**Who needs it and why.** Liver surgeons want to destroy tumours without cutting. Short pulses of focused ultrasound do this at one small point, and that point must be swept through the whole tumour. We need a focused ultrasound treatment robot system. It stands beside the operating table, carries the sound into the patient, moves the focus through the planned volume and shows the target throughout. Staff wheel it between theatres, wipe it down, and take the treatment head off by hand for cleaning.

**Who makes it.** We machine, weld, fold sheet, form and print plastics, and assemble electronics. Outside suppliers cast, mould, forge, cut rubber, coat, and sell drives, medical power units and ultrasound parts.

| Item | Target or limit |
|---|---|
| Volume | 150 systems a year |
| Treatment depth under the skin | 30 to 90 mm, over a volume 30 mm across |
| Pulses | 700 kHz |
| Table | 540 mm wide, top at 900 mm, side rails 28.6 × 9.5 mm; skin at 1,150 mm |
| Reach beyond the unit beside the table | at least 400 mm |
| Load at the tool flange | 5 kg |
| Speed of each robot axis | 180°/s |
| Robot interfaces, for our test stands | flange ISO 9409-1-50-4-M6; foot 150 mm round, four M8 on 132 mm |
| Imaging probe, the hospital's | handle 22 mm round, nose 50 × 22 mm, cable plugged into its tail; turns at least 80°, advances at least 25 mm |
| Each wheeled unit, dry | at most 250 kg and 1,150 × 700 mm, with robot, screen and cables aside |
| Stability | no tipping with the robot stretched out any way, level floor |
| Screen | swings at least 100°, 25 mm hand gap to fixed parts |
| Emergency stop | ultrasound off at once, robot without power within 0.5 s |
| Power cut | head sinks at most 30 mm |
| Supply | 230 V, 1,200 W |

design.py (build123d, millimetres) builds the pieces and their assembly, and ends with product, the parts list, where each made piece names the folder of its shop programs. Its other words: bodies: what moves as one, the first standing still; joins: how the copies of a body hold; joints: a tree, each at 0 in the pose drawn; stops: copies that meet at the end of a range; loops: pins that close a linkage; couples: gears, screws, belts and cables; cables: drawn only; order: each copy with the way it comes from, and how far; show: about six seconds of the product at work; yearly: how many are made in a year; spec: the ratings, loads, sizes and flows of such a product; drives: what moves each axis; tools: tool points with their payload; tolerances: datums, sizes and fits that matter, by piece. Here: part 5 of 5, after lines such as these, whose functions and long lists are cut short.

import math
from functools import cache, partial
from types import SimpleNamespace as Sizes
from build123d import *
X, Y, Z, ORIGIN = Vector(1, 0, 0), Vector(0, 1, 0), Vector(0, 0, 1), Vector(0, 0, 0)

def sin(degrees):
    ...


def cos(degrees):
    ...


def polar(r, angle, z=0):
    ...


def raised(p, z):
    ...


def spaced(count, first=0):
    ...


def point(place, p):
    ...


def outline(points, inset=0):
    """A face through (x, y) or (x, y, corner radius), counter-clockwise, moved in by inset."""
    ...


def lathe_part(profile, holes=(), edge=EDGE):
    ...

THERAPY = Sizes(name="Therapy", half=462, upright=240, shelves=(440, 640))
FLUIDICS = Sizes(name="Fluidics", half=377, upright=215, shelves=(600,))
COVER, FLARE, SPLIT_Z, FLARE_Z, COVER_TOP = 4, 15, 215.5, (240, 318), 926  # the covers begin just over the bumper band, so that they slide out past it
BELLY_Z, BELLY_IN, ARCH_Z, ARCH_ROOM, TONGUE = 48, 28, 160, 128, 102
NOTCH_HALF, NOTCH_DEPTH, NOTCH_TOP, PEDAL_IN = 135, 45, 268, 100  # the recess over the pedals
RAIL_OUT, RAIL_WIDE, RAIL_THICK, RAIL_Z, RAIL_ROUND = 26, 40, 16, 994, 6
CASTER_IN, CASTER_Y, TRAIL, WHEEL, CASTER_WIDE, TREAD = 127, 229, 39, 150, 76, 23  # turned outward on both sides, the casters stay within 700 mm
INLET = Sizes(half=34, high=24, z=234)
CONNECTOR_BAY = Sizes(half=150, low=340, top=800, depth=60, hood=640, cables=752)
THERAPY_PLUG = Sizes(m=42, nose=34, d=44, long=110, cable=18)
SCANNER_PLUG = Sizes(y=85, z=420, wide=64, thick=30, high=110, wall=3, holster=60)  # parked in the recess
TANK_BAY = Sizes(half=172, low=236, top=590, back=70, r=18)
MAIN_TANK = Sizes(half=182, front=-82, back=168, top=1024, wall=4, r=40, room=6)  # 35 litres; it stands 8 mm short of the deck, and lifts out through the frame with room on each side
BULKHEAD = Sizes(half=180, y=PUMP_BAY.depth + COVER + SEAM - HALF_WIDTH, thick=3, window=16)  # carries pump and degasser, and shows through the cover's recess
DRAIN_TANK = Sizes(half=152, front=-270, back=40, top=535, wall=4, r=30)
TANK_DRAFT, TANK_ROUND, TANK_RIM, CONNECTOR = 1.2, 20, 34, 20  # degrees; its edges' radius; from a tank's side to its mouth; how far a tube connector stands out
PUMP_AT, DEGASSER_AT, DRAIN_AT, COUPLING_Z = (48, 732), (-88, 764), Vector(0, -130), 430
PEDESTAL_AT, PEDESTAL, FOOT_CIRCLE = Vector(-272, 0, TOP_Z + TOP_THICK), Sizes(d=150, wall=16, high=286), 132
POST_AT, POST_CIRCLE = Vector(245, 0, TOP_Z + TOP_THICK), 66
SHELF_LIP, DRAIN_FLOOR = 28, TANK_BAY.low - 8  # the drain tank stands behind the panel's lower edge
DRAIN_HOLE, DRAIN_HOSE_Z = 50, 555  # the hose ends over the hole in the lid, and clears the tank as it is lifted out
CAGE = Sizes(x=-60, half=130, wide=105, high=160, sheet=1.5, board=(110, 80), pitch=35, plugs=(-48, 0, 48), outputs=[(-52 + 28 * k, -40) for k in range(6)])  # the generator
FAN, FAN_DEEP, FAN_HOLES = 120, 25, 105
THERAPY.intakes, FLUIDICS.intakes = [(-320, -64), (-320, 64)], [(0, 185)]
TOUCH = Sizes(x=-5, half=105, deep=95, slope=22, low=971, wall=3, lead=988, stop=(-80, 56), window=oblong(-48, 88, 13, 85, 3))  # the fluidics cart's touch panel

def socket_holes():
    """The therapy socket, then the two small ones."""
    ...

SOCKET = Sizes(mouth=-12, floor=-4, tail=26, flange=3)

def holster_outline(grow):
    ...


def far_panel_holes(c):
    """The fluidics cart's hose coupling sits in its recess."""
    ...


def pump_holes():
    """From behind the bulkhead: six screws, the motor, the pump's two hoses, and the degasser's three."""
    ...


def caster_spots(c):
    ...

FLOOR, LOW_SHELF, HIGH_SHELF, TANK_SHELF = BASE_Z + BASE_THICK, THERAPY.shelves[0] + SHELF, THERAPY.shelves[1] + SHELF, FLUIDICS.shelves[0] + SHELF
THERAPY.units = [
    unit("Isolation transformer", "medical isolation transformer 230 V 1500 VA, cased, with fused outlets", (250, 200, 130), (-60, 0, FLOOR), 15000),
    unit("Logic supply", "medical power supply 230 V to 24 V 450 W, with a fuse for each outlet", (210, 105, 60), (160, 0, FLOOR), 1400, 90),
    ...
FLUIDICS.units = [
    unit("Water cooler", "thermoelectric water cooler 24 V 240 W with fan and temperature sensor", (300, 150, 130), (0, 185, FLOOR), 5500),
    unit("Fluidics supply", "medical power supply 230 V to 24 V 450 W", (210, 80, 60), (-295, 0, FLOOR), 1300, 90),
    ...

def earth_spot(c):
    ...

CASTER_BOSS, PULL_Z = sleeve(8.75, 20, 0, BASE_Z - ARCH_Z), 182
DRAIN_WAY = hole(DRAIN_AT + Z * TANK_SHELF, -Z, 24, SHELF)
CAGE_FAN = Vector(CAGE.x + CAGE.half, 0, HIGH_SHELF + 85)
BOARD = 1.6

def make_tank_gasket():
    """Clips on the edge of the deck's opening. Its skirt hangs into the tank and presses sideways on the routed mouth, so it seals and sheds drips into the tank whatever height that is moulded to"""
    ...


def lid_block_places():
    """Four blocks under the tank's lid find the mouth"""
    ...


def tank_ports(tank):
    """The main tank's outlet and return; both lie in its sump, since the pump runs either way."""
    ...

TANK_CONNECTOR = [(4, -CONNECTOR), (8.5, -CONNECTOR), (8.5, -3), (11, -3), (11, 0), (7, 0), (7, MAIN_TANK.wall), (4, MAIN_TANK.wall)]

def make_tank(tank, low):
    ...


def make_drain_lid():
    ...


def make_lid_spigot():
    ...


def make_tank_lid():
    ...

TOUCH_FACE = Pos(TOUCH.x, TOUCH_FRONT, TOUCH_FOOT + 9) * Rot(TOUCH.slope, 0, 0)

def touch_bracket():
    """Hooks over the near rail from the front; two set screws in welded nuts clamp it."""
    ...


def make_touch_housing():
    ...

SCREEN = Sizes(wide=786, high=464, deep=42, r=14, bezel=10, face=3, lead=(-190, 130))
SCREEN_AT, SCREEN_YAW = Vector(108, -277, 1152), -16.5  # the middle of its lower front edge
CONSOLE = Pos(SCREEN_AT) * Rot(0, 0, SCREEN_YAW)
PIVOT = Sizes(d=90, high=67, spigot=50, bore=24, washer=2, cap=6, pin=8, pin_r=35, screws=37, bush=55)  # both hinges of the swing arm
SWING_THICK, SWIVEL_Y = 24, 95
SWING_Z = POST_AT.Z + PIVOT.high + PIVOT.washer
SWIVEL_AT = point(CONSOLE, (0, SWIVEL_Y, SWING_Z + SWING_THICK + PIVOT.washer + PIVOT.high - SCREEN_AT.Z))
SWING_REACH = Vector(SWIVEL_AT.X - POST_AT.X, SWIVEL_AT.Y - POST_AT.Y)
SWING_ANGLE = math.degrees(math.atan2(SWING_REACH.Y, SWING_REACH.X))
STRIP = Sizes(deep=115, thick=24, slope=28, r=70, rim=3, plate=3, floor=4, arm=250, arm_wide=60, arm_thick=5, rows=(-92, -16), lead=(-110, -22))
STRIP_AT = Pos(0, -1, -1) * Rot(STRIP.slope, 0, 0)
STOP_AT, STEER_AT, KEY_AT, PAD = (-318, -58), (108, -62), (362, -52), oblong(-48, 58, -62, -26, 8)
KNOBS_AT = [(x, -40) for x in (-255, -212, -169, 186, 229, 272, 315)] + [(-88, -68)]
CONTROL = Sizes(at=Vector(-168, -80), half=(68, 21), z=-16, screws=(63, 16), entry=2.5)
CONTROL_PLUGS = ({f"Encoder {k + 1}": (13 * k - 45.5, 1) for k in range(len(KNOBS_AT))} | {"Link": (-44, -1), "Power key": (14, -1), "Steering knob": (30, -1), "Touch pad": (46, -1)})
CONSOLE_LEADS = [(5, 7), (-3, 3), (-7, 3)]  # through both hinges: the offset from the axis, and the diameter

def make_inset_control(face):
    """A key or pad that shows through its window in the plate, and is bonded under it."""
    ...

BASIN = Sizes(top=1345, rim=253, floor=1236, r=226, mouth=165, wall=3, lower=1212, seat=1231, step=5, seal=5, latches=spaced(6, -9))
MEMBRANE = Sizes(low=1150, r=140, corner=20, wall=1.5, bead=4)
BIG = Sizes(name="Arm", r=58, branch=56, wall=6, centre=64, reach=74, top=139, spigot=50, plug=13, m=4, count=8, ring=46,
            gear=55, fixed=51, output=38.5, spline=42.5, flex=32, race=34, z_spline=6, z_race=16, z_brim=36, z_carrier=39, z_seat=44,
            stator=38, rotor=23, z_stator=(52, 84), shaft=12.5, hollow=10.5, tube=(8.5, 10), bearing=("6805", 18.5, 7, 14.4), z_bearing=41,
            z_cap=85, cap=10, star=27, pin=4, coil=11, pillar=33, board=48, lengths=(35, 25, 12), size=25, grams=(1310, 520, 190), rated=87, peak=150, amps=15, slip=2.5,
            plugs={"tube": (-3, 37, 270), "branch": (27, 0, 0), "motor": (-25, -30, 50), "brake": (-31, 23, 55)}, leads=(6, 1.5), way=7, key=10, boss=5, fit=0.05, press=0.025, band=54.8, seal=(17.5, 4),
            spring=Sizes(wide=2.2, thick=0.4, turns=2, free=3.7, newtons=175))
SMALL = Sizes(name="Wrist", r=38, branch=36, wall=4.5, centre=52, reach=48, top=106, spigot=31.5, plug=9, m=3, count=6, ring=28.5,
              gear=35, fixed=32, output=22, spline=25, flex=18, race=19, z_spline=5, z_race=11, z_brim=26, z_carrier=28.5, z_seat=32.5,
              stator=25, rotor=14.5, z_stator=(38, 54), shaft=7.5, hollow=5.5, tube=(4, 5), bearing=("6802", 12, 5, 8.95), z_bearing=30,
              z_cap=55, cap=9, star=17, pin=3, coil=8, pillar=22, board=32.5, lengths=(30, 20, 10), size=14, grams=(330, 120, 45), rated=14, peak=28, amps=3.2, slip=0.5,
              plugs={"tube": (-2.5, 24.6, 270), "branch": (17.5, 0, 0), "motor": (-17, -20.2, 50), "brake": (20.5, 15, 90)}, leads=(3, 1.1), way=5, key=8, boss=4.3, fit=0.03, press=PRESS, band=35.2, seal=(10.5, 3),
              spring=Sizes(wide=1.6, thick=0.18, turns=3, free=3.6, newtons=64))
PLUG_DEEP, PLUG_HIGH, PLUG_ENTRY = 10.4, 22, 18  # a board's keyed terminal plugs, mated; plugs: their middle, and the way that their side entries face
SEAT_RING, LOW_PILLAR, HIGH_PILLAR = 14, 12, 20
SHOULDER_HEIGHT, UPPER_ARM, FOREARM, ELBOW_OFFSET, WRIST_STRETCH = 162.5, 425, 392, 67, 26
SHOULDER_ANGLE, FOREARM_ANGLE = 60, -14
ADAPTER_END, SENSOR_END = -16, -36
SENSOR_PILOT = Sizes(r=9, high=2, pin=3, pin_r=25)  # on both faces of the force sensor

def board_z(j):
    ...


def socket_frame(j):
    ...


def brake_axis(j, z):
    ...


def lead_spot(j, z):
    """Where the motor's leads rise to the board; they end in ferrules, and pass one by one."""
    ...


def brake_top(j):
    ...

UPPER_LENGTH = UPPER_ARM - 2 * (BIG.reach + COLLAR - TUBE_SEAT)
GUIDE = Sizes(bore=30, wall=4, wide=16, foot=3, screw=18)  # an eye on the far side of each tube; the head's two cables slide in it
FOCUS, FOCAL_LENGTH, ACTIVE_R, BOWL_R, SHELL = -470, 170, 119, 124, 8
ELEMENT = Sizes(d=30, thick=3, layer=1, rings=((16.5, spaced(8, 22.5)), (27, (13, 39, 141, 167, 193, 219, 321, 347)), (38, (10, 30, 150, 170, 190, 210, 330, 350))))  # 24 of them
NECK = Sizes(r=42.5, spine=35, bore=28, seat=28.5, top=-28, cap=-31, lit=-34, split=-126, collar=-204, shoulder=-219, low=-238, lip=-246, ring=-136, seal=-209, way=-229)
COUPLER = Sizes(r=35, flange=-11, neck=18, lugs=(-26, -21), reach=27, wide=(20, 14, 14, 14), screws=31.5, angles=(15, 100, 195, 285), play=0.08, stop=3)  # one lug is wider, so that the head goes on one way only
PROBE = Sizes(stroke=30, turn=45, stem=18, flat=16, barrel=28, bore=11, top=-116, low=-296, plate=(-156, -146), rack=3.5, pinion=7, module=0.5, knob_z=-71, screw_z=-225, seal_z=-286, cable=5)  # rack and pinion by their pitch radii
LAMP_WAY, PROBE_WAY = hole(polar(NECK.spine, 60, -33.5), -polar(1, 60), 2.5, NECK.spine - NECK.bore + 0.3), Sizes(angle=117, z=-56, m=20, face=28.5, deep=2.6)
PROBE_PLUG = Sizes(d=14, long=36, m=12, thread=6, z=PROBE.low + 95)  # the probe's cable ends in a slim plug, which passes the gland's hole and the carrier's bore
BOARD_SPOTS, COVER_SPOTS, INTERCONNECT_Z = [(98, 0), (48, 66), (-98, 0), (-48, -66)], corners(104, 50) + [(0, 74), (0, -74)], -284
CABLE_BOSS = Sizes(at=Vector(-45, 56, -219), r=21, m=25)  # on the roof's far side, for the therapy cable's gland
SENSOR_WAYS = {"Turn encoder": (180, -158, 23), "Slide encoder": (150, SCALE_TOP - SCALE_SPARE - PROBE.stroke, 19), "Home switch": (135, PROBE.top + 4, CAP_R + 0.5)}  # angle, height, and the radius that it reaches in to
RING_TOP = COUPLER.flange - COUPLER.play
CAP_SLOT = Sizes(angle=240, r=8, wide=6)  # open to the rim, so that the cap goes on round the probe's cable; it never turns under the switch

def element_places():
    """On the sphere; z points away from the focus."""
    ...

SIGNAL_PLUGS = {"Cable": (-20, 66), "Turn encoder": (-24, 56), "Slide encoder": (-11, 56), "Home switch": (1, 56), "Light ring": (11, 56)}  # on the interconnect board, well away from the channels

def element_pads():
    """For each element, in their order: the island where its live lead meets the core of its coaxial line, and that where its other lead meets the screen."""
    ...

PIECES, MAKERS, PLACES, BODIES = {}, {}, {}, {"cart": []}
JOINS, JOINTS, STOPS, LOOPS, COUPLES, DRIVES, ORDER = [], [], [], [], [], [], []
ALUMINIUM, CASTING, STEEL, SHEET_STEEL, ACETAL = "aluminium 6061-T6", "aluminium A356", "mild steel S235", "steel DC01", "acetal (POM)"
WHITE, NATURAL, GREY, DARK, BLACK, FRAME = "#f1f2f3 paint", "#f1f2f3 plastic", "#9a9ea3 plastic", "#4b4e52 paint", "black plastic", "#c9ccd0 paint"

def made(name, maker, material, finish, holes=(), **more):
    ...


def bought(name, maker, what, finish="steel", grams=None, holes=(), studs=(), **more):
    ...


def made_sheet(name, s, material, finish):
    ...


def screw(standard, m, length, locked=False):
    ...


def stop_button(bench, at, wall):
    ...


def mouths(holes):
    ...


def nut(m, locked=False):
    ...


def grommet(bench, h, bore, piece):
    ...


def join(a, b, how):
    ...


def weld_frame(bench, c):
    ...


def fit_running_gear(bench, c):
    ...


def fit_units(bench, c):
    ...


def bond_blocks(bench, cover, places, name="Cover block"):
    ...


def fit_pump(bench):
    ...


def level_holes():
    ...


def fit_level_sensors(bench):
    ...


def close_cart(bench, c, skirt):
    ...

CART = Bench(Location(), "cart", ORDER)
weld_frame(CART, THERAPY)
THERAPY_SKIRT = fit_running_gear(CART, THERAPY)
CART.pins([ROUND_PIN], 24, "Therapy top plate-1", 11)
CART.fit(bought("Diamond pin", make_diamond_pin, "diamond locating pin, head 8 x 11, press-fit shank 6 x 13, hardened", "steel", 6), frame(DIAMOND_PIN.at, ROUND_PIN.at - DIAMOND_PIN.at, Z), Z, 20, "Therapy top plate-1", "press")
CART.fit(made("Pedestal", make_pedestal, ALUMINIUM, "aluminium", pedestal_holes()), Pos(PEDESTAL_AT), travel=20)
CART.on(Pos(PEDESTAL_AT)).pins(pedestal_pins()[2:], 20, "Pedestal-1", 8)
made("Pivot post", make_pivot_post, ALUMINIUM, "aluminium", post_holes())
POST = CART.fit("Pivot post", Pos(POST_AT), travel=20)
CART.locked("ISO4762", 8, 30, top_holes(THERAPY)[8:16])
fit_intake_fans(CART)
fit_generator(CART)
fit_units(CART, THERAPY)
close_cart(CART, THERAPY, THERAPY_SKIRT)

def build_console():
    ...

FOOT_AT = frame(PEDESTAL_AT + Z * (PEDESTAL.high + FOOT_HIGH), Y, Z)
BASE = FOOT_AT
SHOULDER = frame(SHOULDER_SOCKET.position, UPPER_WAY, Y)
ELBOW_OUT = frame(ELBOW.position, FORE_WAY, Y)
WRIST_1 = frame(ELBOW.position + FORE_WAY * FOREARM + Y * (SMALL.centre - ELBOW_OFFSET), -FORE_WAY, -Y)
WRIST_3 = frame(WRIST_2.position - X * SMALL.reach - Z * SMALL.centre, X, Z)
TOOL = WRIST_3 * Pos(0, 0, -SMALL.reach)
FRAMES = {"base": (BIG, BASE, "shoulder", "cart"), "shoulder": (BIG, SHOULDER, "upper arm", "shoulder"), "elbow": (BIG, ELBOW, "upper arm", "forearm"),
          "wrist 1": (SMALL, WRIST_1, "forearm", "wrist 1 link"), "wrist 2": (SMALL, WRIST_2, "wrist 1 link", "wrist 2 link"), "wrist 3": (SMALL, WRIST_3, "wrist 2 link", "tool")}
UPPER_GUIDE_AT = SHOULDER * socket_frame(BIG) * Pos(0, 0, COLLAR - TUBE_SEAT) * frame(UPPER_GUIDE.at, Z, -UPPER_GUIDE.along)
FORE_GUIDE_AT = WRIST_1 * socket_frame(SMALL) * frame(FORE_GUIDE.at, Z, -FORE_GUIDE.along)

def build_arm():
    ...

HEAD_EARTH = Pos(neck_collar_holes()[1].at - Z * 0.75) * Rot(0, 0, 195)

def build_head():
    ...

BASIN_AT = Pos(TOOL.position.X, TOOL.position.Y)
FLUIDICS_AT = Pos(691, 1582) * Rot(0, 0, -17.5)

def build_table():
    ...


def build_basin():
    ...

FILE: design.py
def build_fluidics():
    bench, c = CART.aside(FLUIDICS_AT), FLUIDICS
    weld_frame(bench, c)
    skirt = fit_running_gear(bench, c)
    fit_level_sensors(bench)
    fit_units(bench, c)
    fit_pump(bench)
    grommet(bench, DRAIN_WAY, 10.4, "Tank shelf-1")
    tank = bench.aside()
    main = tank.fit(made("Main tank", partial(make_tank, MAIN_TANK, TANK_SHELF), "HDPE", "white plastic"))
    for h in tank_ports(MAIN_TANK):  # each is spun into the wall, and melts to it round its spigot; the bead under its flange is not drawn
        connector = bought("Tank connector", partial(lathe_part, TANK_CONNECTOR), "push-fit connector for 10 mm tube, spin-welded", "white plastic", 5, material="HDPE")
        tank.fit(connector, mouths([h])[0], -h.along, 15, main, "weld")
    bench.take(tank, "main tank", Z, 480)
    join(main, "Tank shelf-1", "rests")
    close_cart(bench, c, skirt)
    seal = bought("Tank gasket", make_tank_gasket, "clip-on edge seal for 4 mm sheet with a 26 mm wiper skirt, EPDM, joined to a ring", "black rubber", 85, material="rubber EPDM")
    bench.fit(seal, to="Fluidics deck-1", by="clamp", in_place="opened")
    lid = bench.aside()
    copy = lid.fit(made("Tank lid", make_tank_lid, "PC-ABS", WHITE))
    bond_blocks(lid, copy, lid_block_places())
    bench.take(lid, "tank lid", Z, 30)
    join(copy, "Fluidics deck-1", "rests")
    tank = bench.aside()
    drain = tank.fit(made("Drain tank", partial(make_tank, DRAIN_TANK, DRAIN_FLOOR), "PP", "clear"))
    lid = tank.aside()
    copy = lid.fit(made("Drain lid", make_drain_lid, "acrylic", "clear"))
    lid.fit(made("Lid spigot", make_lid_spigot, "acrylic", "clear"), way=-Z, travel=10, to=copy, by="glue")
    tank.take(lid, "drain lid", Z, 10)
    join(copy, drain, "rests")
    bench.take(tank, "drain tank", [Z * (TANK_BAY.low - DRAIN_FLOOR + 3), -Y * 380])
    join(drain, "Bay floor-1", "rests")
    face = bench.aside(FLUIDICS_AT * TOUCH_FACE)
    housing = face.fit(made("Touch housing", make_touch_housing, "PC-ABS", "#2c2f33 plastic"))
    face.fit(bought("Touch panel", partial(make_inset_control, outline(TOUCH.window)), "touch display 6 inch, 24 V 5 W", "#1a1c20 plastic", 140), way=-Z, travel=60, to=housing, by="glue")
    stop_button(face, TOUCH.stop, TOUCH.wall)
    foot = face.aside(FLUIDICS_AT)
    bracket = foot.fit(made_sheet("Touch bracket", touch_bracket(), STEEL, "#1f6a96 paint"))
    foot.fit(nut(6), [Pos(h.at) for h in touch_bracket().holes], Y, 40, bracket, "weld")
    face.on(FLUIDICS_AT).take(foot, "touch bracket", -Z, 10)
    join(bracket, housing, "glue")
    bench.take(face, "touch panel", -Y, 130)
    bench.fit(screw("ISO4026", 6, 25, True), [Location(Plane((h.at.X, h.at.Y, RAIL_Z - 25), z_dir=-Z)) for h in touch_bracket().holes], -Z, 35)
    CART.take(bench, "fluidics cart", Y, 100)


build_arm()
build_table()
build_basin()
build_head()
build_console()
build_fluidics()


# ================================================================== cables and hoses
CABLES = []
MAINS, POWER, SIGNAL, PULSE, EARTH, HOSE = "black rubber", "#b3261e rubber", "#7d8288 rubber", "#e07b1a rubber", "#7fb53a rubber", "clear"
BLACK_LEAD = "#1c1c1c rubber"
COAX = 2.5  # a channel's line, rated 5 kV; its screen is the element's return
BUS_LEAD = 1.8  # 1 mm2 in PTFE; the leads lie loose in the joints' tubes, so that they take two turns of twist, and end in ferrules
WRIST_BUS = [EARTH, BLACK_LEAD, POWER, SIGNAL, SIGNAL]
ARM_BUS = WRIST_BUS + [BLACK_LEAD, POWER]
BEND = 3.2  # radius over diameter
JACKETED = 4  # from this diameter on a cable's cores lie in one jacket; a thinner line is its leads, side by side


def on(body, points, at=Location()):
    return [(body, point(at, p)) for p in points]


def lead(through, offset, angle):
    """The way of one lead, which keeps its place beside the line's middle round every bend."""
    before, way = through[0][2], []
    side = Plane(ORIGIN, z_dir=before).x_dir.rotate(Axis(ORIGIN, before), angle)
    for body, at, along in through:
        if before.cross(along).length > 1e-6:
            side = side.rotate(Axis(ORIGIN, before.cross(along)), before.get_angle(along))
        way.append([body, at + side * offset, before := along])
    return way


def rounded(way, radius):
    """The way through (body, corner) in turn, each corner rounded."""
    legs = [b - a for (_, a), (_, b) in zip(way, way[1:])]
    wants = [0, *(radius * math.tan(math.radians(a.get_angle(b)) / 2) for a, b in zip(legs, legs[1:])), 0]
    through = [[*way[0], legs[0].normalized()]]
    for k, (body, corner) in enumerate(way[1:-1], 1):
        reach = wants[k] * min(1, *(legs[n].length / max(wants[n] + wants[n + 1], 1e-6) for n in (k - 1, k)))
        for leg, side in ((legs[k - 1], -1), (legs[k], 1)):
            at = corner + leg.normalized() * (side * reach)
            through += [[body, at, leg.normalized()]] * ((at - through[-1][1]).length > 0.6)
    through = through[:-1] if (way[-1][1] - through[-1][1]).length <= 0.6 else through
    return through + [[*way[-1], legs[-1].normalized()]]


def loom(core, finishes, way, fans=(ORIGIN, ORIGIN)):
    """Loose leads side by side; a seventh lies in the middle of six. fans: from one terminal to the next, at either end."""
    ring = min(len(finishes), 6)
    offset = core / 2 / sin(180 / ring)
    through = rounded(way, BEND * core + offset)
    for k, (finish, place) in enumerate(zip(finishes, [(offset, a) for a in spaced(ring)] + [(0, 0)])):
        run = lead(through, *place)
        for end, step in zip((0, -1), fans):
            run[end][1] = through[end][1] + step * (k - (len(finishes) - 1) / 2) if step.length else run[end][1]
        CABLES.append({"d": core, "finish": finish, "through": run})


def cable(d, finish, way, leads=2):
    if d >= JACKETED or leads == 1:
        CABLES.append({"d": d, "finish": finish, "through": rounded(way, BEND * d)})
    else:
        loom(d / 2, [finish, BLACK_LEAD], way)


def port(name, along):
    """A socket on top of a unit."""
    u = next(u for u in THERAPY.units + FLUIDICS.units if u.name == name)
    return point(u.place, (along, 0, u.size[2]))


def lane(z):
    """The height at which cables run over the units of a shelf."""
    return 385 if z < LOW_SHELF else 590 if z < HIGH_SHELF else 850


def to_side(p, y):
    return [p, raised(p, lane(p.Z)), Vector(p.X, y, lane(p.Z))]


def link(d, finish, a, b, y=None):
    """From one socket to another, over the units, or by the gap beside the shelves at y."""
    cable(d, finish, on("cart", to_side(a, y) + to_side(b, y)[::-1] if y else [a, raised(a, lane(a.Z)), raised(b, lane(b.Z)), b]))


def wire_running_gear(c, at):
    """The earth lead, and the pull cables from the pedals to the casters."""
    inlet, stud = Vector(c.half - NOTCH_DEPTH - 50, 22, INLET.z), earth_spot(c) + Vector(0, -17, 1.5)
    cable(3, EARTH, on("cart", [inlet, inlet - X * 14, Vector(inlet.X - 14, 70, INLET.z), raised(stud, INLET.z), stud], at), 1)
    for x, y in caster_spots(c):
        start, s = Vector(c.half - PEDAL_IN + math.copysign(4, x), math.copysign(4, y), ARCH_Z), math.copysign(1, x)
        turn = c.half - CASTER_IN - (62 if x > 0 else 80)
        cable(4, MAINS, on("cart", [start, raised(start, PULL_Z), (turn, y / 4, PULL_Z), (turn, y, PULL_Z), (x - s * 8, y, PULL_Z)], at))


def wire_therapy_cart():
    mains, logic, relay, computer = (partial(port, name) for name in ("Isolation transformer", "Logic supply", "Safety relay", "Computer"))
    inlet = Vector(THERAPY.half - NOTCH_DEPTH - 50, 0, INLET.z)
    wire_running_gear(THERAPY, Location())
    cable(8, MAINS, on("cart", [inlet, inlet - X * 60, raised(inlet - X * 60, 400), raised(mains(100), 400), mains(100)]))
    link(7, MAINS, mains(70), logic(-80))
    link(7, MAINS, mains(40), relay(40), 235)
    link(7, MAINS, relay(-40), port("Arm controller", 170))
    link(7, MAINS, relay(24), port("High-voltage supply", 90), 212)
    link(5, POWER, logic(80), computer(110), 228)
    link(4, POWER, logic(60), relay(8), 220)
    link(5, SIGNAL, computer(-110), port("Arm controller", -150))
    link(4, SIGNAL, computer(80), port("High-voltage supply", 60), 225)
    link(4, SIGNAL, computer(-80), port("Output junction", 70), 235)
    link(3, SIGNAL, relay(-24), port("Output junction", 85), 206)  # the interlock loop
    link(4, SIGNAL, relay(-16), port("Arm controller", 150))  # the stop signal
    for k, (x, y) in enumerate(THERAPY.intakes):
        start, edge = logic(k * 40 - 20), Vector(x + FAN / 2, y, FLOOR + FAN_DEEP / 2)
        cable(2.5, POWER, on("cart", [start, raised(start, 365), raised(edge + X * 20, 365), edge + X * 20, edge]))
    edge = CAGE_FAN + Vector(FAN_DEEP / 2, 0, FAN / 2)
    cable(2.5, POWER, on("cart", to_side(logic(-50), -235) + to_side(edge, -235)[::-1]))
    for k, h in enumerate(socket_holes()[1:]):
        way, socket = raised(h.at, CONNECTOR_BAY.cables), h.at + h.along * SOCKET.tail
        start = computer(-125 + 8 * k)
        cable(4, SIGNAL, on("cart", [start, raised(start, 580), (-330, way.Y, 580), (-330, way.Y, way.Z), raised(socket, way.Z), socket]))
    start, way, socket = port("Output junction", 0), Z * (CONNECTOR_BAY.cables + 4), socket_holes()[0].at + socket_holes()[0].along * SOCKET.tail
    cable(15, PULSE, on("cart", [start, raised(start, way.Z), raised(socket, way.Z), socket]))  # the junction's own lead: the lines of all four boards, the signal cores and earth
    wall = CAGE.x - CAGE.half
    for k in range(4):
        top = HIGH_SHELF + CAGE.sheet + LOW_PILLAR + k * (CAGE.pitch + BOARD) + BOARD
        z = top + 5
        link_, _, logic_ = (Vector(CAGE.x - CAGE.board[0] + 8, y, z) for y in CAGE.plugs)
        source, x = port("High-voltage supply", -30 - 16 * k), wall - 25 + 5 * k
        cable(4, PULSE, on("cart", [source, raised(source, 845), (x, link_.Y, 845), (x, link_.Y, z), link_]))
        cable(4, SIGNAL, on("cart", to_side(computer(-50 + 14 * k), 235) + [(x, 235, z + 30), (x, logic_.Y, z + 30), (x, logic_.Y, z), logic_]))
        for n, (u, v) in enumerate(CAGE.outputs):
            side, level, socket = (n - 2.5) * (COAX + 0.3), top + 24, port("Output junction", (-66, -33, 25, 50)[k] + (n - 2.5) * (COAX + 0.3))
            pad, rise = Vector(CAGE.x + u - 6, v, top), [(wall - 26, side, level), (wall - 40, socket.Y, 704)] if k == 0 else [(wall - 14, side, level)]
            cable(COAX, PULSE, on("cart", [pad, raised(pad, level), (pad.X, side, level), *rise, raised(socket, max(level, 704)), socket]), 1)


def plug(j, name, out=0):
    """Where the leads enter a terminal plug, or so far in front of it."""
    x, y, facing = j.plugs[name]
    return Vector(x, y, board_z(j) + BOARD + PLUG_ENTRY) + polar(PLUG_DEEP / 2 + out, facing)

def between_joints(name):
    """The way from this joint to the next, where they don't sit on each other."""
    if name == "shoulder":
        return on("upper arm", [Z * 20, Z * (UPPER_LENGTH - 20)], SHOULDER * socket_frame(BIG))
    if name == "elbow":
        return on("forearm", [Z * -ELBOW_OFFSET, (FOREARM - SMALL.reach - 20, 0, -ELBOW_OFFSET)], ELBOW_OUT)
    return []


def wire_arm():
    x = PEDESTAL_AT.X
    bus = on("cart", to_side(port("Arm controller", -170), -235) + [(-170, -235, 870), (-170, 0, 870), (x, 0, 870), (x, 0, FOOT_AT.position.Z - 40)])
    for k, (name, (j, at, housing, output)) in enumerate(FRAMES.items()):
        forward, level, gap = k < 2, plug(j, "tube").Z, (j.stator + 3 + j.r - j.wall) / 2
        by_tube = on(output, [ORIGIN], at) + on(housing, [Z * level, plug(j, "tube")], at)
        by_branch = on(housing, [(gap, 0, j.centre), (gap, 0, level), plug(j, "branch")], at)
        loom(BUS_LEAD, ARM_BUS if j is BIG else WRIST_BUS, bus + (by_tube if forward else by_branch))
        bus = (by_branch if forward else by_tube)[::-1] + between_joints(name)
        loom(j.leads[1], [POWER, BLACK_LEAD, SIGNAL] * (j.leads[0] // 3), on(housing, [lead_spot(j, j.z_stator[1]), lead_spot(j, level), plug(j, "motor", 0.13 * j.r), plug(j, "motor")], at))
        coil, socket = brake_axis(j, brake_top(j)) + polar(j.coil / 2 - 1, 30), Vector(*j.plugs["brake"][:2], board_z(j) + BOARD + 6)
        cable(1.4, SIGNAL, on(housing, [coil, coil + Z * 4.5, raised(socket, coil.Z + 4.5), socket], at))
    loom(BUS_LEAD, WRIST_BUS, bus + on("tool", [Z * (ADAPTER_END + SENSOR_PILOT.high)], WRIST_3))


def wire_head():
    board, gland_, level = INTERCONNECT_Z + BOARD, CABLE_BOSS.at - Z * 9, -256
    for (name, (x, y)), (angle, z, _), k in zip(list(SIGNAL_PLUGS.items())[1:], [*SENSOR_WAYS.values(), (60, LAMP_WAY.at.Z, 0)], (-3, -1, 1, 3)):
        lamp, leads = name == "Light ring", [POWER, BLACK_LEAD] + [SIGNAL] * {"Light ring": 0, "Home switch": 1}.get(name, 2)
        start = [polar(NECK.spine, angle, z), polar(25.5, angle, z)] if lamp else [polar(25, angle, z - 1.8), polar(25.5, angle, z - 14)]
        round_ = [polar(24, a, -224 + k) for a in (angle, (angle + 90) / 2)]
        way = on("tool", [*start, polar(25.5, angle, -214), *round_, (k, 22, NECK.way), (k, 46, NECK.way), (x, y, -250), (x, y, board + 6)], TOOL)
        loom(0.6, leads, way, (Z * 1.2 if lamp else polar(1.2, angle), X * 2))
    x, y = SIGNAL_PLUGS["Cable"]
    cable(4, SIGNAL, on("tool", [gland_, raised(gland_, -247), (x, y, -250), (x, y, board + 8)], TOOL))
    lug = point(HEAD_EARTH, (0, -8, 0))
    cable(2, EARTH, on("tool", [gland_ - Y * 3, raised(gland_ - Y * 3, -247), (lug.X - 8, lug.Y + 10, lug.Z - 1), lug], TOOL), 1)
    for k, (place, (live, back)) in enumerate(zip(element_places(), element_pads())):
        for side, pad, finish in ((0.8, live, PULSE), (-0.8, back, BLACK_LEAD)):
            cable(1.2, finish, on("tool", [point(place, (0, side, ELEMENT.layer + ELEMENT.thick)), point(place, (0, side, SHELL + 3)), pad - Z * 4, pad], TOOL), 1)
        start, pad = gland_ + polar(1.5 * math.sqrt(k + 1), 137.5 * k), raised((live + back) / 2, board)
        round_ = [(0, 47, level), (45, 38, level)][:1 + (pad.Y < 0)] if pad.X > 0 else []
        cable(COAX, PULSE, on("tool", [start, raised(start, level), *round_, raised(pad, level), pad], TOOL), 1)


def wire_head_cables():
    """Both run outside the arm, on its far side, with a loop at each group of joints; near the patient the controller keeps the wrist within their slack."""
    eye, plug_end = GUIDE.bore / 2 + GUIDE.wall + 1, point(mouths(socket_holes())[0], Z * -THERAPY_PLUG.long)
    in_eye = lambda body, at, ends: on(body, [(u - GUIDE.screw, 0, eye) for u in ends], at)
    top, x = CABLE_BOSS.at, PEDESTAL_AT.X
    shared = (on("tool", [raised(top, -30), raised(top, 105), (-70, 250, 110)], TOOL) + on("forearm", [(-790, 420, 1785)]) + in_eye("forearm", FORE_GUIDE_AT, (-75, 90))
              + on("upper arm", [(-640, 340, 1780), (-470, 340, 1750)]) + in_eye("upper arm", UPPER_GUIDE_AT, (90, -70))
              + on("cart", [(x - 110, 350, 1490), (x - 150, 350, 1150), (x - 150, 350, 780), (x - 250, 220, 640)]))
    through = rounded(on("tool", [top - Z * 9], TOOL) + shared + on("cart", [(x - 285, 80, 420), plug_end - socket_holes()[0].along * 110, plug_end]), BEND * THERAPY_PLUG.cable)
    CABLES.append({"d": THERAPY_PLUG.cable, "finish": MAINS, "through": through})
    # The probe's cable has a loop in the neck for the probe's stroke and turn; the scanner that takes its plug is left out
    way, tail, (angle, z) = polar(CAP_SLOT.r, CAP_SLOT.angle, PROBE.top + 6), PROBE_PLUG.z + PROBE_PLUG.long, (PROBE_WAY.angle, PROBE_WAY.z)
    beside = min((lead(through, 12, a)[2:-5] for a in spaced(12)), key=lambda run: (run[0][1] - TOOL.position).length)
    inside = on("probe", [Z * tail, Z * (tail + 10), raised(way, tail + 35), way + Z * 10], TOOL) + on("tool", [(-16, -18, -81), (-14, -19, -44), (-9, 4, -41), polar(21, angle, z), polar(NECK.r + 35, angle, z)], TOOL)
    socket = raised(holster_outline(0).center(), SCANNER_PLUG.z + SCANNER_PLUG.high)
    start, end = beside[0], beside[-1]
    CABLES.append({"d": PROBE.cable, "finish": "#d9dcdf rubber", "through": rounded(inside + [(start[0], start[1] - start[2] * 20), start[:2]], BEND * PROBE.cable)[:-1] + beside
                   + rounded([end[:2], ("cart", end[1] + end[2] * 30), *on("cart", [socket + Vector(-90, 0, 50), socket + Z * 50, socket])], BEND * PROBE.cable)[1:]})


def wire_console():
    swing = Pos(POST_AT.X, POST_AT.Y, SWING_Z) * Rot(0, 0, SWING_ANGLE)
    bracket, reach, high = SWIVEL_AT.Z - SCREEN_AT.Z, SWING_REACH.length, SWING_THICK + PIVOT.cap + 36

    def through_pivots(side):
        return (on("cart", [POST_AT + Vector(0, side, -130), raised(POST_AT + Y * side, SWING_Z + high)])
                + on("swing arm", [(60 + side, 64, high), (80 + side, 64, -38), (reach + side, 0, -38)], swing) + on("console", [(side, SWIVEL_Y, bracket + 50)], CONSOLE))

    x, z = SCREEN.lead
    start = port("Computer", 50)
    cable(7, SIGNAL, on("cart", to_side(start, 218) + [(120, 218, 870)]) + through_pivots(CONSOLE_LEADS[0][0]) + on("console", [(x, SWIVEL_Y, z), (x, SCREEN.deep - COVER, z)], CONSOLE))
    strip, floor = CONSOLE * STRIP_AT, STRIP.floor - STRIP.thick + 3
    down = on("console", [(-90, SWIVEL_Y + 10, bracket + 50), (-135, SWIVEL_Y + 20, -42)], CONSOLE)
    level = CONTROL.z + CONTROL.entry

    def into(name, lane=5):
        """The last of a lead's way: along the board's edge, so far outside it, and into its plug."""
        x, side = CONTROL_PLUGS[name]
        return [CONTROL.at + Vector(x, side * (CONTROL.half[1] + out), level) for out in (lane, -1)]

    round_board = [(CONTROL.at.X - CONTROL.half[0] - 5, y, level) for y in (STRIP.lead[1] - 4, into("Link", 4)[0].Y)] + into("Link", 4)
    for k, (source, end) in enumerate(((port("Safety relay", -8), [(STOP_AT[0] + 40, STRIP.lead[1] - 4, floor), (STOP_AT[0] + 11, STOP_AT[1], -14)]), (port("Computer", 30), round_board))):
        way = Vector(STRIP.lead[0] - 3 + 6 * k, STRIP.lead[1])
        cable(3, SIGNAL, on("cart", to_side(source, 240) + [(150, 240, 870)]) + through_pivots(CONSOLE_LEADS[k + 1][0]) + down
              + on("console", [raised(way, -STRIP.thick - 16), raised(way, (floor, level)[k]), *end], strip))
    for k, (x, y) in enumerate(sorted(KNOBS_AT)):
        lane, end = into(f"Encoder {k + 1}", 3 + k)
        cable(1, SIGNAL, on("console", [(x, y, -STRIP.plate - 9), (x, y, floor), (x, lane.Y, floor), raised(lane, floor), end], strip))
    for k, (name, (x, y), z) in enumerate((("Touch pad", (PAD[0][0] + 10, PAD[0][1] + 4), -STRIP.plate - 5), ("Steering knob", STEER_AT, -12), ("Power key", KEY_AT, -STRIP.plate - 5))):
        lane, end = into(name, 2.5 + k)
        cable(1, SIGNAL, on("console", [(x, y, z), (x, y, floor), (x - 40, -80 - 2 * k, floor), (-60, -80 - 2 * k, floor), (-90, lane.Y, floor), raised(lane, level), end], strip))


def wire_fluidics():
    """The pump circulates tank, valves, degasser, cooler, tank. Run backward it fills the basin by the coupling; the basin drains by its weight. The drain valve opens only while the drain tank is in place and not full. The basin's loose hose is left off"""
    lay = lambda d, finish, points: cable(d, finish, on("cart", points, FLUIDICS_AT))
    up = lambda name, along, z: [port(name, along), raised(port(name, along), z)]
    supply, control, valves, cooler, vacuum = (partial(up, name) for name in ("Fluidics supply", "Fluidics controller", "Valve block", "Water cooler", "Vacuum pump"))
    inlet, end, far, near = Vector(FLUIDICS.half - NOTCH_DEPTH - 50, 0, INLET.z), 300, 215, -112
    wire_running_gear(FLUIDICS, FLUIDICS_AT)
    lay(7, MAINS, [inlet, inlet - X * 24, raised(inlet - X * 24, 390), (inlet.X - 24, 100, 390), (-295, 100, 390), *supply(40, 390)[::-1]])
    lay(5, POWER, supply(-20, 750) + control(-20, 750)[::-1])
    lay(7, POWER, supply(70, 374) + [(-295, 185, 374)] + cooler(-130, 374)[::-1])
    lay(3, SIGNAL, control(70, 735) + [(-280, 100, 735), (-280, 195, 400)] + cooler(-60, 400)[::-1])
    lay(4, POWER, control(50, 760) + [(-250, 100, 760), (-250, far, 760), (250, far, 760), (250, 100, 760)] + valves(70, 760)[::-1])
    lay(3, POWER, control(30, 780) + [(-260, 100, 780), (-260, far, 780), (end, far, 780), (end, 60, 340)] + vacuum(30, 340)[::-1])
    (px, pz), screen = PUMP_AT, partial(point, TOUCH_FACE)
    lay(4, POWER, control(-70, 745) + [(-220, near, 745), (-60, near, pz), (px - 35, near, pz)])
    for k, target in enumerate((screen((0, 70, -8)), screen((*TOUCH.stop, -19)))):
        x, z = TOUCH.x + 3 - 6 * k, TOUCH.lead
        lay(3, SIGNAL, control(-45 + 12 * k, 960) + [(-220, near, 960), (x, near, z), (x, -238, z), *([(target.X, target.Y + 4, z + 20)] * k), target])
    _, _, _, _, _, _, _, pump_in, pump_out, gas_in, gas_out, gas_vent = (h.at - Y * BULKHEAD.thick for h in pump_holes())
    behind = lambda p, y: Vector(p.X, y, p.Z)
    outlet, back = (h.at - h.along * CONNECTOR for h in tank_ports(MAIN_TANK))
    lay(10, HOSE, [outlet, raised(outlet, 536), (end - 14, outlet.Y, 536), (end - 14, -70, 536), (end - 14, -70, 760)] + valves(-70, 760)[::-1])
    lay(10, HOSE, valves(-45, 800) + [(220, near, 800), (pump_in.X, -135, 800), behind(pump_in, -135), pump_in])
    lay(10, HOSE, [pump_out, behind(pump_out, -150), behind(gas_in, -150), gas_in])
    lay(10, HOSE, [gas_out, behind(gas_out, near), (-end, near, gas_out.Z), (-end - 20, near, 440), (-end - 20, 100, 440), (-100, 100, 440), *cooler(-100, 440)[::-1]])
    lay(10, HOSE, cooler(100, 490) + [raised(back, 490), back])
    lay(6, HOSE, [gas_vent, behind(gas_vent, -165), (gas_vent.X, -165, 845), (150, near, 845), (end, near, 845), (end, -60, 360), *vacuum(-30, 360)[::-1]])
    lay(10, HOSE, valves(-15, 870) + [(220, near, 870), (150, -160, 870), (150, -160, 640), raised(DRAIN_AT, 640), raised(DRAIN_AT, DRAIN_HOSE_Z)])
    for k, h in enumerate(level_holes()):
        tail = h.at - h.along * 20
        lay(3, SIGNAL, [tail, behind(tail, 102), (tail.X, 102, 560 - 8 * k), (-end + 16, 102, 560 - 8 * k), (-end + 16, 10 * k, 730), *control(10 * k, 730)[::-1]])
    coupling = far_panel_holes(FLUIDICS)[0].at - Y * SOCKET.tail
    lay(10, HOSE, valves(30, 740) + [(end + 20, 30, 740), (end + 20, 100, 480), behind(coupling, 100), coupling])


wire_therapy_cart()
wire_arm()
wire_head()
wire_head_cables()
wire_console()
wire_fluidics()


def aim(across=0, along=0, up=0, turn=0, tilt=0):
    """The six axes' angles that move the flange from its place: across and along the table, and up; the head turns and tilts."""
    wrist, swing = WRIST_1.position - SHOULDER.position, math.degrees(math.atan2(along, BASE.position.X - TOOL.position.X))
    out, z = -wrist.X - across, wrist.Z + up
    bend = math.degrees(math.acos((out**2 + z**2 - UPPER_ARM**2 - FOREARM**2) / (2 * UPPER_ARM * FOREARM)))
    shoulder = math.degrees(math.atan2(z, out) + math.atan2(FOREARM * sin(bend), UPPER_ARM + FOREARM * cos(bend))) - SHOULDER_ANGLE
    elbow = SHOULDER_ANGLE - FOREARM_ANGLE - bend
    return {name: round(a, 1) + 0 for name, a in zip(FRAMES, (-swing, shoulder, elbow, shoulder + elbow, tilt, turn))}


TARGET_DEPTH = 90  # under the skin, on which the membrane lies
DIVE = TOOL.position.Z + FOCUS - MEMBRANE.low + TARGET_DEPTH
PROBE_OUT = round(math.degrees(PROBE.stroke / PROBE.pinion), 1) - 0.1
SHOW = [{"move": aim(up=150), "seconds": 0.7},  # out of the basin
        {"move": aim(up=190, along=-330, turn=90, tilt=18), "seconds": 1.4},  # parked
        {"move": aim(up=150, turn=30), "seconds": 1.1},  # over the basin
        {"move": {**aim(up=-DIVE), "probe knob": PROBE_OUT}, "seconds": 0.9},  # down into the water, until the focus lies in the liver; the probe finds the target
        {"move": {"probe knob": 0, "probe turn": 40}, "seconds": 0.5},
        *({"move": aim(15 * cos(a), 15 * sin(a), a / 30 - DIVE), "seconds": 0.4, "light": True} for a in (0, 90, 180, 270, 360))]  # the focus spirals through it

@cache
def copies(name):
    shape = MAKERS[name]()
    return [place * shape for place in PLACES[name]]


if __name__ == "__main__":
    assembly = Compound(children=[
        *copies("Therapy base plate"),  # Therapy base plate
        *copies("Caster boss"),  # Caster boss
        *copies("Upright"),  # Upright
        *copies("Low shelf"),  # Low shelf
        *copies("High shelf"),  # High shelf
        *copies("Therapy former"),  # Therapy former
        *copies("Therapy top plate"),  # Therapy top plate
        *copies("Dowel 3x12"),  # Dowel 3x12
        *copies("Spacer M6x45"),  # Spacer M6x45
        *copies("Therapy skirt"),  # Therapy skirt
        *copies("Button screw M6x12"),  # Button screw M6x12
        *copies("Brake pedals"),  # Brake pedals
        *copies("Button screw M6x20"),  # Button screw M6x20
        *copies("Caster stem"),  # Caster stem
        *copies("Guarded caster fork"),  # Guarded caster fork
        *copies("Caster wheels"),  # Caster wheels
        *copies("Wheel disc"),  # Wheel disc
        *copies("Nut M16, thread lock"),  # Nut M16, thread lock
        *copies("Caster fork"),  # Caster fork
        *copies("Dowel 8x24"),  # Dowel 8x24
        *copies("Diamond pin"),  # Diamond pin
        *copies("Pedestal"),  # Pedestal
        *copies("Dowel 8x20"),  # Dowel 8x20
        *copies("Pivot post"),  # Pivot post
        *copies("Cap screw M8x30, thread lock"),  # Cap screw M8x30, thread lock
        *copies("Intake fan"),  # Intake fan
        *copies("Cap screw M4x35, thread lock"),  # Cap screw M4x35, thread lock
        *copies("Generator tray"),  # Generator tray
        *copies("Generator fan"),  # Generator fan
        *copies("Button screw M4x10"),  # Button screw M4x10
        *copies("Spacer M3x12"),  # Spacer M3x12
        *copies("Amplifier board"),  # Amplifier board
        *copies("Spacer M3x35"),  # Spacer M3x35
        *copies("Cap screw M3x8"),  # Cap screw M3x8
        *copies("Generator cover"),  # Generator cover
        *copies("Button screw M4x6"),  # Button screw M4x6
        *copies("Isolation transformer"),  # Isolation transformer
        *copies("Cap screw M4x12"),  # Cap screw M4x12
        *copies("Logic supply"),  # Logic supply
        *copies("Arm controller"),  # Arm controller
        *copies("Cap screw M4x8"),  # Cap screw M4x8
        *copies("Computer"),  # Computer
        *copies("Safety relay"),  # Safety relay
        *copies("High-voltage supply"),  # High-voltage supply
        *copies("Output junction"),  # Output junction
        *copies("Earth lug M6"),  # Earth lug M6
        *copies("Earth stud"),  # Earth stud
        *copies("Rear shell"),  # Rear shell
        *copies("Corner block"),  # Corner block
        *copies("Foot block"),  # Foot block
        *copies("Mains inlet"),  # Mains inlet
        *copies("Button screw M3x10"),  # Button screw M3x10
        *copies("Nut M3"),  # Nut M3
        *copies("Cap screw M4x14"),  # Cap screw M4x14
        *copies("Cap screw M4x20"),  # Cap screw M4x20
        *copies("Therapy front shell"),  # Therapy front shell
        *copies("Connector hood"),  # Connector hood
        *copies("Holster"),  # Holster
        *copies("Therapy socket"),  # Therapy socket
        *copies("Ring nut M42"),  # Ring nut M42
        *copies("Panel socket"),  # Panel socket
        *copies("Ring nut M24"),  # Ring nut M24
        *copies("Therapy door"),  # Therapy door
        *copies("Cover block"),  # Cover block
        *copies("Pin block"),  # Pin block
        *copies("Cover rib"),  # Cover rib
        *copies("Therapy far panel"),  # Therapy far panel
        *copies("Therapy bumper band"),  # Therapy bumper band
        *copies("Recess band"),  # Recess band
        *copies("Therapy deck"),  # Therapy deck
        *copies("Therapy deck plug"),  # Therapy deck plug
        *copies("Pedestal seal"),  # Pedestal seal
        *copies("Post seal"),  # Post seal
        *copies("Bracket spacer"),  # Bracket spacer
        *copies("Rail bracket"),  # Rail bracket
        *copies("Cap screw M5x60, thread lock"),  # Cap screw M5x60, thread lock
        *copies("Therapy rail"),  # Therapy rail
        *copies("Countersunk screw M5x12, thread lock"),  # Countersunk screw M5x12, thread lock
        *copies("Arm foot"),  # Arm foot
        *copies("Dowel 4x10"),  # Dowel 4x10
        *copies("Arm joint housing"),  # Arm joint housing
        *copies("Arm motor carrier"),  # Arm motor carrier
        *copies("Arm bearing outer ring"),  # Arm bearing outer ring
        *copies("Arm bearing inner ring"),  # Arm bearing inner ring
        *copies("Arm stator"),  # Arm stator
        *copies("Arm rotor shaft"),  # Arm rotor shaft
        *copies("Arm rotor"),  # Arm rotor
        *copies("Arm shaft seal"),  # Arm shaft seal
        *copies("Arm wave spring"),  # Arm wave spring
        *copies("Arm bearing cap"),  # Arm bearing cap
        *copies("Grommet 7x5.2"),  # Grommet 7x5.2
        *copies("Countersunk screw M3x8, thread lock"),  # Countersunk screw M3x8, thread lock
        *copies("Arm slip ring"),  # Arm slip ring
        *copies("Arm star wheel"),  # Arm star wheel
        *copies("Arm code disc"),  # Arm code disc
        *copies("Arm brake"),  # Arm brake
        *copies("Cap screw M3x8, thread lock"),  # Cap screw M3x8, thread lock
        *copies("Arm wave generator"),  # Arm wave generator
        *copies("Arm flexspline"),  # Arm flexspline
        *copies("Arm outer race"),  # Arm outer race
        *copies("Arm inner race"),  # Arm inner race
        *copies("Arm circular spline"),  # Arm circular spline
        *copies("Arm tube seal"),  # Arm tube seal
        *copies("Arm output flange"),  # Arm output flange
        *copies("Arm cable tube"),  # Arm cable tube
        *copies("Arm wear ring"),  # Arm wear ring
        *copies("Cap screw M4x25, thread lock"),  # Cap screw M4x25, thread lock
        *copies("Arm driver board"),  # Arm driver board
        *copies("Arm tube bush"),  # Arm tube bush
        *copies("Arm output encoder ring"),  # Arm output encoder ring
        *copies("Set screw M3x6, thread lock"),  # Set screw M3x6, thread lock
        *copies("Spacer M3x20"),  # Spacer M3x20
        *copies("Arm lid gasket"),  # Arm lid gasket
        *copies("Arm lid"),  # Arm lid
        *copies("Countersunk screw M4x12, thread lock"),  # Countersunk screw M4x12, thread lock
        *copies("Arm seal band"),  # Arm seal band
        *copies("Upper arm tube"),  # Upper arm tube
        *copies("Tube collar"),  # Tube collar
        *copies("Dowel 4x20"),  # Dowel 4x20
        *copies("Countersunk screw M4x20, thread lock"),  # Countersunk screw M4x20, thread lock
        *copies("Cable guide"),  # Cable guide
        *copies("Button screw M5x8, thread lock"),  # Button screw M5x8, thread lock
        *copies("Elbow"),  # Elbow
        *copies("Dowel 4x14"),  # Dowel 4x14
        *copies("Forearm tube"),  # Forearm tube
        *copies("Countersunk screw M4x14, thread lock"),  # Countersunk screw M4x14, thread lock
        *copies("Wrist joint housing"),  # Wrist joint housing
        *copies("Dowel 4x8"),  # Dowel 4x8
        *copies("Wrist motor carrier"),  # Wrist motor carrier
        *copies("Wrist bearing outer ring"),  # Wrist bearing outer ring
        *copies("Wrist bearing inner ring"),  # Wrist bearing inner ring
        *copies("Wrist stator"),  # Wrist stator
        *copies("Wrist rotor shaft"),  # Wrist rotor shaft
        *copies("Wrist rotor"),  # Wrist rotor
        *copies("Wrist shaft seal"),  # Wrist shaft seal
        *copies("Wrist wave spring"),  # Wrist wave spring
        *copies("Wrist bearing cap"),  # Wrist bearing cap
        *copies("Grommet 5x3.2"),  # Grommet 5x3.2
        *copies("Wrist slip ring"),  # Wrist slip ring
        *copies("Wrist star wheel"),  # Wrist star wheel
        *copies("Wrist code disc"),  # Wrist code disc
        *copies("Wrist brake"),  # Wrist brake
        *copies("Wrist wave generator"),  # Wrist wave generator
        *copies("Wrist flexspline"),  # Wrist flexspline
        *copies("Wrist outer race"),  # Wrist outer race
        *copies("Wrist inner race"),  # Wrist inner race
        *copies("Wrist circular spline"),  # Wrist circular spline
        *copies("Wrist tube seal"),  # Wrist tube seal
        *copies("Cap screw M3x30, thread lock"),  # Cap screw M3x30, thread lock
        *copies("Wrist long flange"),  # Wrist long flange
        *copies("Wrist cable tube"),  # Wrist cable tube
        *copies("Wrist wear ring"),  # Wrist wear ring
        *copies("Cap screw M3x35, thread lock"),  # Cap screw M3x35, thread lock
        *copies("Wrist driver board"),  # Wrist driver board
        *copies("Wrist tube bush"),  # Wrist tube bush
        *copies("Wrist output encoder ring"),  # Wrist output encoder ring
        *copies("Wrist lid gasket"),  # Wrist lid gasket
        *copies("Wrist lid"),  # Wrist lid
        *copies("Countersunk screw M3x10, thread lock"),  # Countersunk screw M3x10, thread lock
        *copies("Wrist seal band"),  # Wrist seal band
        *copies("Wrist output flange"),  # Wrist output flange
        *copies("Cap screw M3x20, thread lock"),  # Cap screw M3x20, thread lock
        *copies("Force sensor"),  # Force sensor
        *copies("Dowel 3x8"),  # Dowel 3x8
        *copies("Sensor adapter"),  # Sensor adapter
        *copies("Grommet 12x10"),  # Grommet 12x10
        *copies("Cap screw M4x12, thread lock"),  # Cap screw M4x12, thread lock
        *copies("Tool flange"),  # Tool flange
        *copies("Cap screw M4x14, thread lock"),  # Cap screw M4x14, thread lock
        *copies("Dowel 6x12"),  # Dowel 6x12
        *copies("Coupler plug"),  # Coupler plug
        *copies("Cap screw M6x12, thread lock"),  # Cap screw M6x12, thread lock
        *copies("Table base"),  # Table base
        *copies("Table top"),  # Table top
        *copies("Table wheel"),  # Table wheel
        *copies("Side rail"),  # Side rail
        *copies("Table wheel cover"),  # Table wheel cover
        *copies("Table trim"),  # Table trim
        *copies("Table knob"),  # Table knob
        *copies("Rail clamp"),  # Rail clamp
        *copies("Support post"),  # Support post
        *copies("Support boom"),  # Support boom
        *copies("Support ring"),  # Support ring
        *copies("Lower basin frame"),  # Lower basin frame
        *copies("Membrane"),  # Membrane
        *copies("Basin seal"),  # Basin seal
        *copies("Upper basin frame"),  # Upper basin frame
        *copies("Latch base"),  # Latch base
        *copies("Latch keeper"),  # Latch keeper
        *copies("Latch lever"),  # Latch lever
        *copies("Latch hook"),  # Latch hook
        *copies("Neck spine"),  # Neck spine
        *copies("Turn encoder"),  # Turn encoder
        *copies("Slide encoder"),  # Slide encoder
        *copies("Home switch"),  # Home switch
        *copies("Keyed plate"),  # Keyed plate
        *copies("Turn encoder ring"),  # Turn encoder ring
        *copies("Turn bush"),  # Turn bush
        *copies("Sleeve friction ring"),  # Sleeve friction ring
        *copies("Turn sleeve"),  # Turn sleeve
        *copies("Cap screw M4x20, thread lock"),  # Cap screw M4x20, thread lock
        *copies("Neck sleeve"),  # Neck sleeve
        *copies("Collar seal"),  # Collar seal
        *copies("Neck collar"),  # Neck collar
        *copies("Head cover"),  # Head cover
        *copies("Therapy cable gland"),  # Therapy cable gland
        *copies("Ring nut M25"),  # Ring nut M25
        *copies("Earth lug M3"),  # Earth lug M3
        *copies("Cap screw M3x14, thread lock"),  # Cap screw M3x14, thread lock
        *copies("Handle"),  # Handle
        *copies("Cap screw M4x30, thread lock"),  # Cap screw M4x30, thread lock
        *copies("Sealing washer"),  # Sealing washer
        *copies("Tapping screw 3.5x25"),  # Tapping screw 3.5x25
        *copies("Probe carrier"),  # Probe carrier
        *copies("Slide scale"),  # Slide scale
        *copies("Imaging probe"),  # Imaging probe
        *copies("Probe plug"),  # Probe plug
        *copies("Probe seal"),  # Probe seal
        *copies("Set screw M3x6"),  # Set screw M3x6
        *copies("Carrier cap"),  # Carrier cap
        *copies("Round rack"),  # Round rack
        *copies("Cap screw M3x12"),  # Cap screw M3x12
        *copies("Rack guide"),  # Rack guide
        *copies("Pinion"),  # Pinion
        *copies("Knob friction ring"),  # Knob friction ring
        *copies("Knob shaft"),  # Knob shaft
        *copies("Probe knob"),  # Probe knob
        *copies("Set screw M4x10, thread lock"),  # Set screw M4x10, thread lock
        *copies("Probe cable gland"),  # Probe cable gland
        *copies("Neck cap"),  # Neck cap
        *copies("Dowel 3x10"),  # Dowel 3x10
        *copies("Coupler preload ring"),  # Coupler preload ring
        *copies("Light ring"),  # Light ring
        *copies("Coupler ring"),  # Coupler ring
        *copies("Array housing"),  # Array housing
        *copies("Array bowl"),  # Array bowl
        *copies("Piezo element"),  # Piezo element
        *copies("Matching lens"),  # Matching lens
        *copies("Front layer"),  # Front layer
        *copies("Probe wiper ring"),  # Probe wiper ring
        *copies("Interconnect board"),  # Interconnect board
        *copies("Tapping screw 2.9x9.5"),  # Tapping screw 2.9x9.5
        *copies("Array potting"),  # Array potting
        *copies("Head gasket"),  # Head gasket
        *copies("Tapping screw 3.5x16"),  # Tapping screw 3.5x16
        *copies("Release button"),  # Release button
        *copies("Therapy plug"),  # Therapy plug
        *copies("Scanner plug"),  # Scanner plug
        *copies("Swing arm"),  # Swing arm
        *copies("Pivot bush"),  # Pivot bush
        *copies("Dowel 8x40"),  # Dowel 8x40
        *copies("Friction washer"),  # Friction washer
        *copies("Disc spring"),  # Disc spring
        *copies("Pivot cap"),  # Pivot cap
        *copies("Countersunk screw M5x16, thread lock"),  # Countersunk screw M5x16, thread lock
        *copies("Grommet 24x20"),  # Grommet 24x20
        *copies("Cable seal"),  # Cable seal
        *copies("Screen bracket"),  # Screen bracket
        *copies("Cap screw M8x20, thread lock"),  # Cap screw M8x20, thread lock
        *copies("Control plate"),  # Control plate
        *copies("Clinch standoff"),  # Clinch standoff
        *copies("Board standoff"),  # Board standoff
        *copies("Panel encoder"),  # Panel encoder
        *copies("Knob"),  # Knob
        *copies("Steering knob"),  # Steering knob
        *copies("Stop button"),  # Stop button
        *copies("Ring nut M22"),  # Ring nut M22
        *copies("Touch pad"),  # Touch pad
        *copies("Power key"),  # Power key
        *copies("Control board"),  # Control board
        *copies("Button screw M3x6"),  # Button screw M3x6
        *copies("Control tray"),  # Control tray
        *copies("Strip arm"),  # Strip arm
        *copies("Button screw M4x16"),  # Button screw M4x16
        *copies("Screen shell"),  # Screen shell
        *copies("Touch monitor"),  # Touch monitor
        *copies("Bezel"),  # Bezel
        *copies("Fluidics base plate"),  # Fluidics base plate
        *copies("Bay liner"),  # Bay liner
        *copies("Bay floor"),  # Bay floor
        *copies("Tank guide"),  # Tank guide
        *copies("Overflow pipe"),  # Overflow pipe
        *copies("Tank shelf"),  # Tank shelf
        *copies("Bulkhead"),  # Bulkhead
        *copies("Fluidics former"),  # Fluidics former
        *copies("Fluidics top plate"),  # Fluidics top plate
        *copies("Fluidics skirt"),  # Fluidics skirt
        *copies("Level sensor"),  # Level sensor
        *copies("Tank switch"),  # Tank switch
        *copies("Ring nut M12"),  # Ring nut M12
        *copies("Water cooler"),  # Water cooler
        *copies("Fluidics supply"),  # Fluidics supply
        *copies("Vacuum pump"),  # Vacuum pump
        *copies("Fluidics controller"),  # Fluidics controller
        *copies("Valve block"),  # Valve block
        *copies("Peristaltic pump"),  # Peristaltic pump
        *copies("Degasser"),  # Degasser
        *copies("Button screw M4x12, thread lock"),  # Button screw M4x12, thread lock
        *copies("Grommet 24x10.4"),  # Grommet 24x10.4
        *copies("Main tank"),  # Main tank
        *copies("Tank connector"),  # Tank connector
        *copies("Fluidics front shell"),  # Fluidics front shell
        *copies("Service door"),  # Service door
        *copies("Pump panel"),  # Pump panel
        *copies("Fluidics far panel"),  # Fluidics far panel
        *copies("Hose coupling"),  # Hose coupling
        *copies("Hose clip"),  # Hose clip
        *copies("Fluidics bumper band"),  # Fluidics bumper band
        *copies("Fluidics deck"),  # Fluidics deck
        *copies("Fluidics deck plug"),  # Fluidics deck plug
        *copies("Fluidics rail"),  # Fluidics rail
        *copies("Tank gasket"),  # Tank gasket
        *copies("Tank lid"),  # Tank lid
        *copies("Drain tank"),  # Drain tank
        *copies("Drain lid"),  # Drain lid
        *copies("Lid spigot"),  # Lid spigot
        *copies("Touch housing"),  # Touch housing
        *copies("Touch panel"),  # Touch panel
        *copies("Touch bracket"),  # Touch bracket
        *copies("Nut M6"),  # Nut M6
        *copies("Set screw M6x25, thread lock"),  # Set screw M6x25, thread lock
    ])

product = {
    "name": "Focused ultrasound treatment robot",
    "yearly": 150,
    "pieces": PIECES,
    "bodies": BODIES,
    "joins": JOINS,
    "joints": JOINTS,
    "stops": STOPS,

    "loops": LOOPS,
    "couples": COUPLES,
    "drives": DRIVES,
    "tools": [{"on": "Tool flange-1", "at": TOOL.position, "payload_kg": 5}],
    # Supply rails
    #   230 V, 10 A: inlet and breaker -> isolation transformer (1500 VA) -> logic supply, and through the safety relay's contactors to arm controller and high-voltage supply
    #     earth: inlet -> stud on the welded frame -> cases, rail, post and pedestal by their screws; by the bus's earth lead to a plated spacer hole of each driver board, and so to each joint and the force sensor;
    #     by the therapy cable's earth core to a lug on the head's collar. The two mains cords are left off
    #   48 V, 12 A (the controller's limit), fused 16 A: arm controller -> bus with its RS-485 pair, from driver board to driver board through each joint's cable tube, and last to the force sensor
    #     each board passes it on through a fuse: 15 A in the large joints (two 8 A poles and two leads each way), 7 A in the wrists (one)
    #     what the joints feed back as they brake or lower the head goes into the controller's braking resistor, which is switched in at 54 V
    #   24 V, 18 A, each outlet fused for its lead: logic supply -> computer, safety relay, three fans; from the computer to monitor, control board, the amplifiers' gate supplies, and by the therapy cable to the head
    #     5 V, 0.1 A: the regulator on the head's interconnect board -> probe encoders, leak sensor and calibration memory
    #     5 V, 0.15 A: the regulator on the console's control board, fused 0.5 A -> its controller, steering knob, touch pad and the key's lamp
    #   0 to 400 V, 0.75 A: high-voltage supply -> four amplifier boards, whose tuned coils give up to 3 kV peak to peak at 700 kHz -> 24 coaxial lines, each screen its element's return
    #     -> output junction -> therapy socket -> therapy cable, outside the arm -> islands on the interconnect board -> 24 elements
    #   fluidics cart, 24 V, 18 A: its own inlet and supply -> cooler, and by the fluidics controller to pump, vacuum pump, valves, level sensor, tank switch and touch panel
    # Drives and inputs
    #   each joint's motor (15 A peak in the large joints, 3.2 A in the wrists) and brake: bridge and brake switch of its driver board, by its own leads and plug
    #   each joint's code disc and output ring: an optical sensor under that board, and a magnetic one on top
    #   force sensor: the last node of the bus, from wrist 3's board
    #   probe encoders, home switch (24 V), light ring (24 V): a plug each on the interconnect board, and the therapy cable's signal cores to the computer; the probe: its own cable, to the scanner
    #     the turn encoder is absolute; the slide's count is zeroed where the home switch trips, with the probe withdrawn; the leak sensor's line makes the computer drop the high voltage
    #   console: eight encoders, steering knob, touch pad and key each have a keyed plug on the control board, which reports to the computer by the RS-485 pair in its supply cable
    #   interlock: a loop through therapy plug and interconnect board holds the safety relay's high-voltage contactor, and the supply discharges when it opens
    #   stop button on the console: two channels to the safety relay, which drops the high voltage at once, has the controller brake all axes, and drops 48 V 0.4 s later, so that the pins fall; on the fluidics cart: to its controller
    "cables": CABLES,
    "order": ORDER,
    "show": SHOW,
    "tolerances": {  # the bayonet's end play: each half is gauged from the face that bears
        "Coupler plug": {"datums": [[COUPLER.neck + 5, 0, COUPLER.lugs[1]], [0, COUPLER.neck, -14]], "features": [{"at": [COUPLER.r - 3, 0, COUPLER.flange], "place": 0.03}]},
        "Coupler ring": {"datums": [[COUPLER.neck + 5, 0, COUPLER.lugs[1]], [0, COUPLER.neck + 0.05, -14]], "features": [{"at": [COUPLER.r - 3, -4, RING_TOP], "place": 0.03}]},
    },
    "spec": {
        "grams": 480000,
        "volts": 230,
        "watts": 1200,
        "loads": [{"on": "Support ring-1", "newtons": 190, "way": -Z, "at": point(BASIN_AT, Z * BASIN.lower)}],  # the basin with 16 litres of water
        "mates": [["Tool flange-1", "PCD 50"], ["Arm foot-1", "PCD 132"]],
    },
}
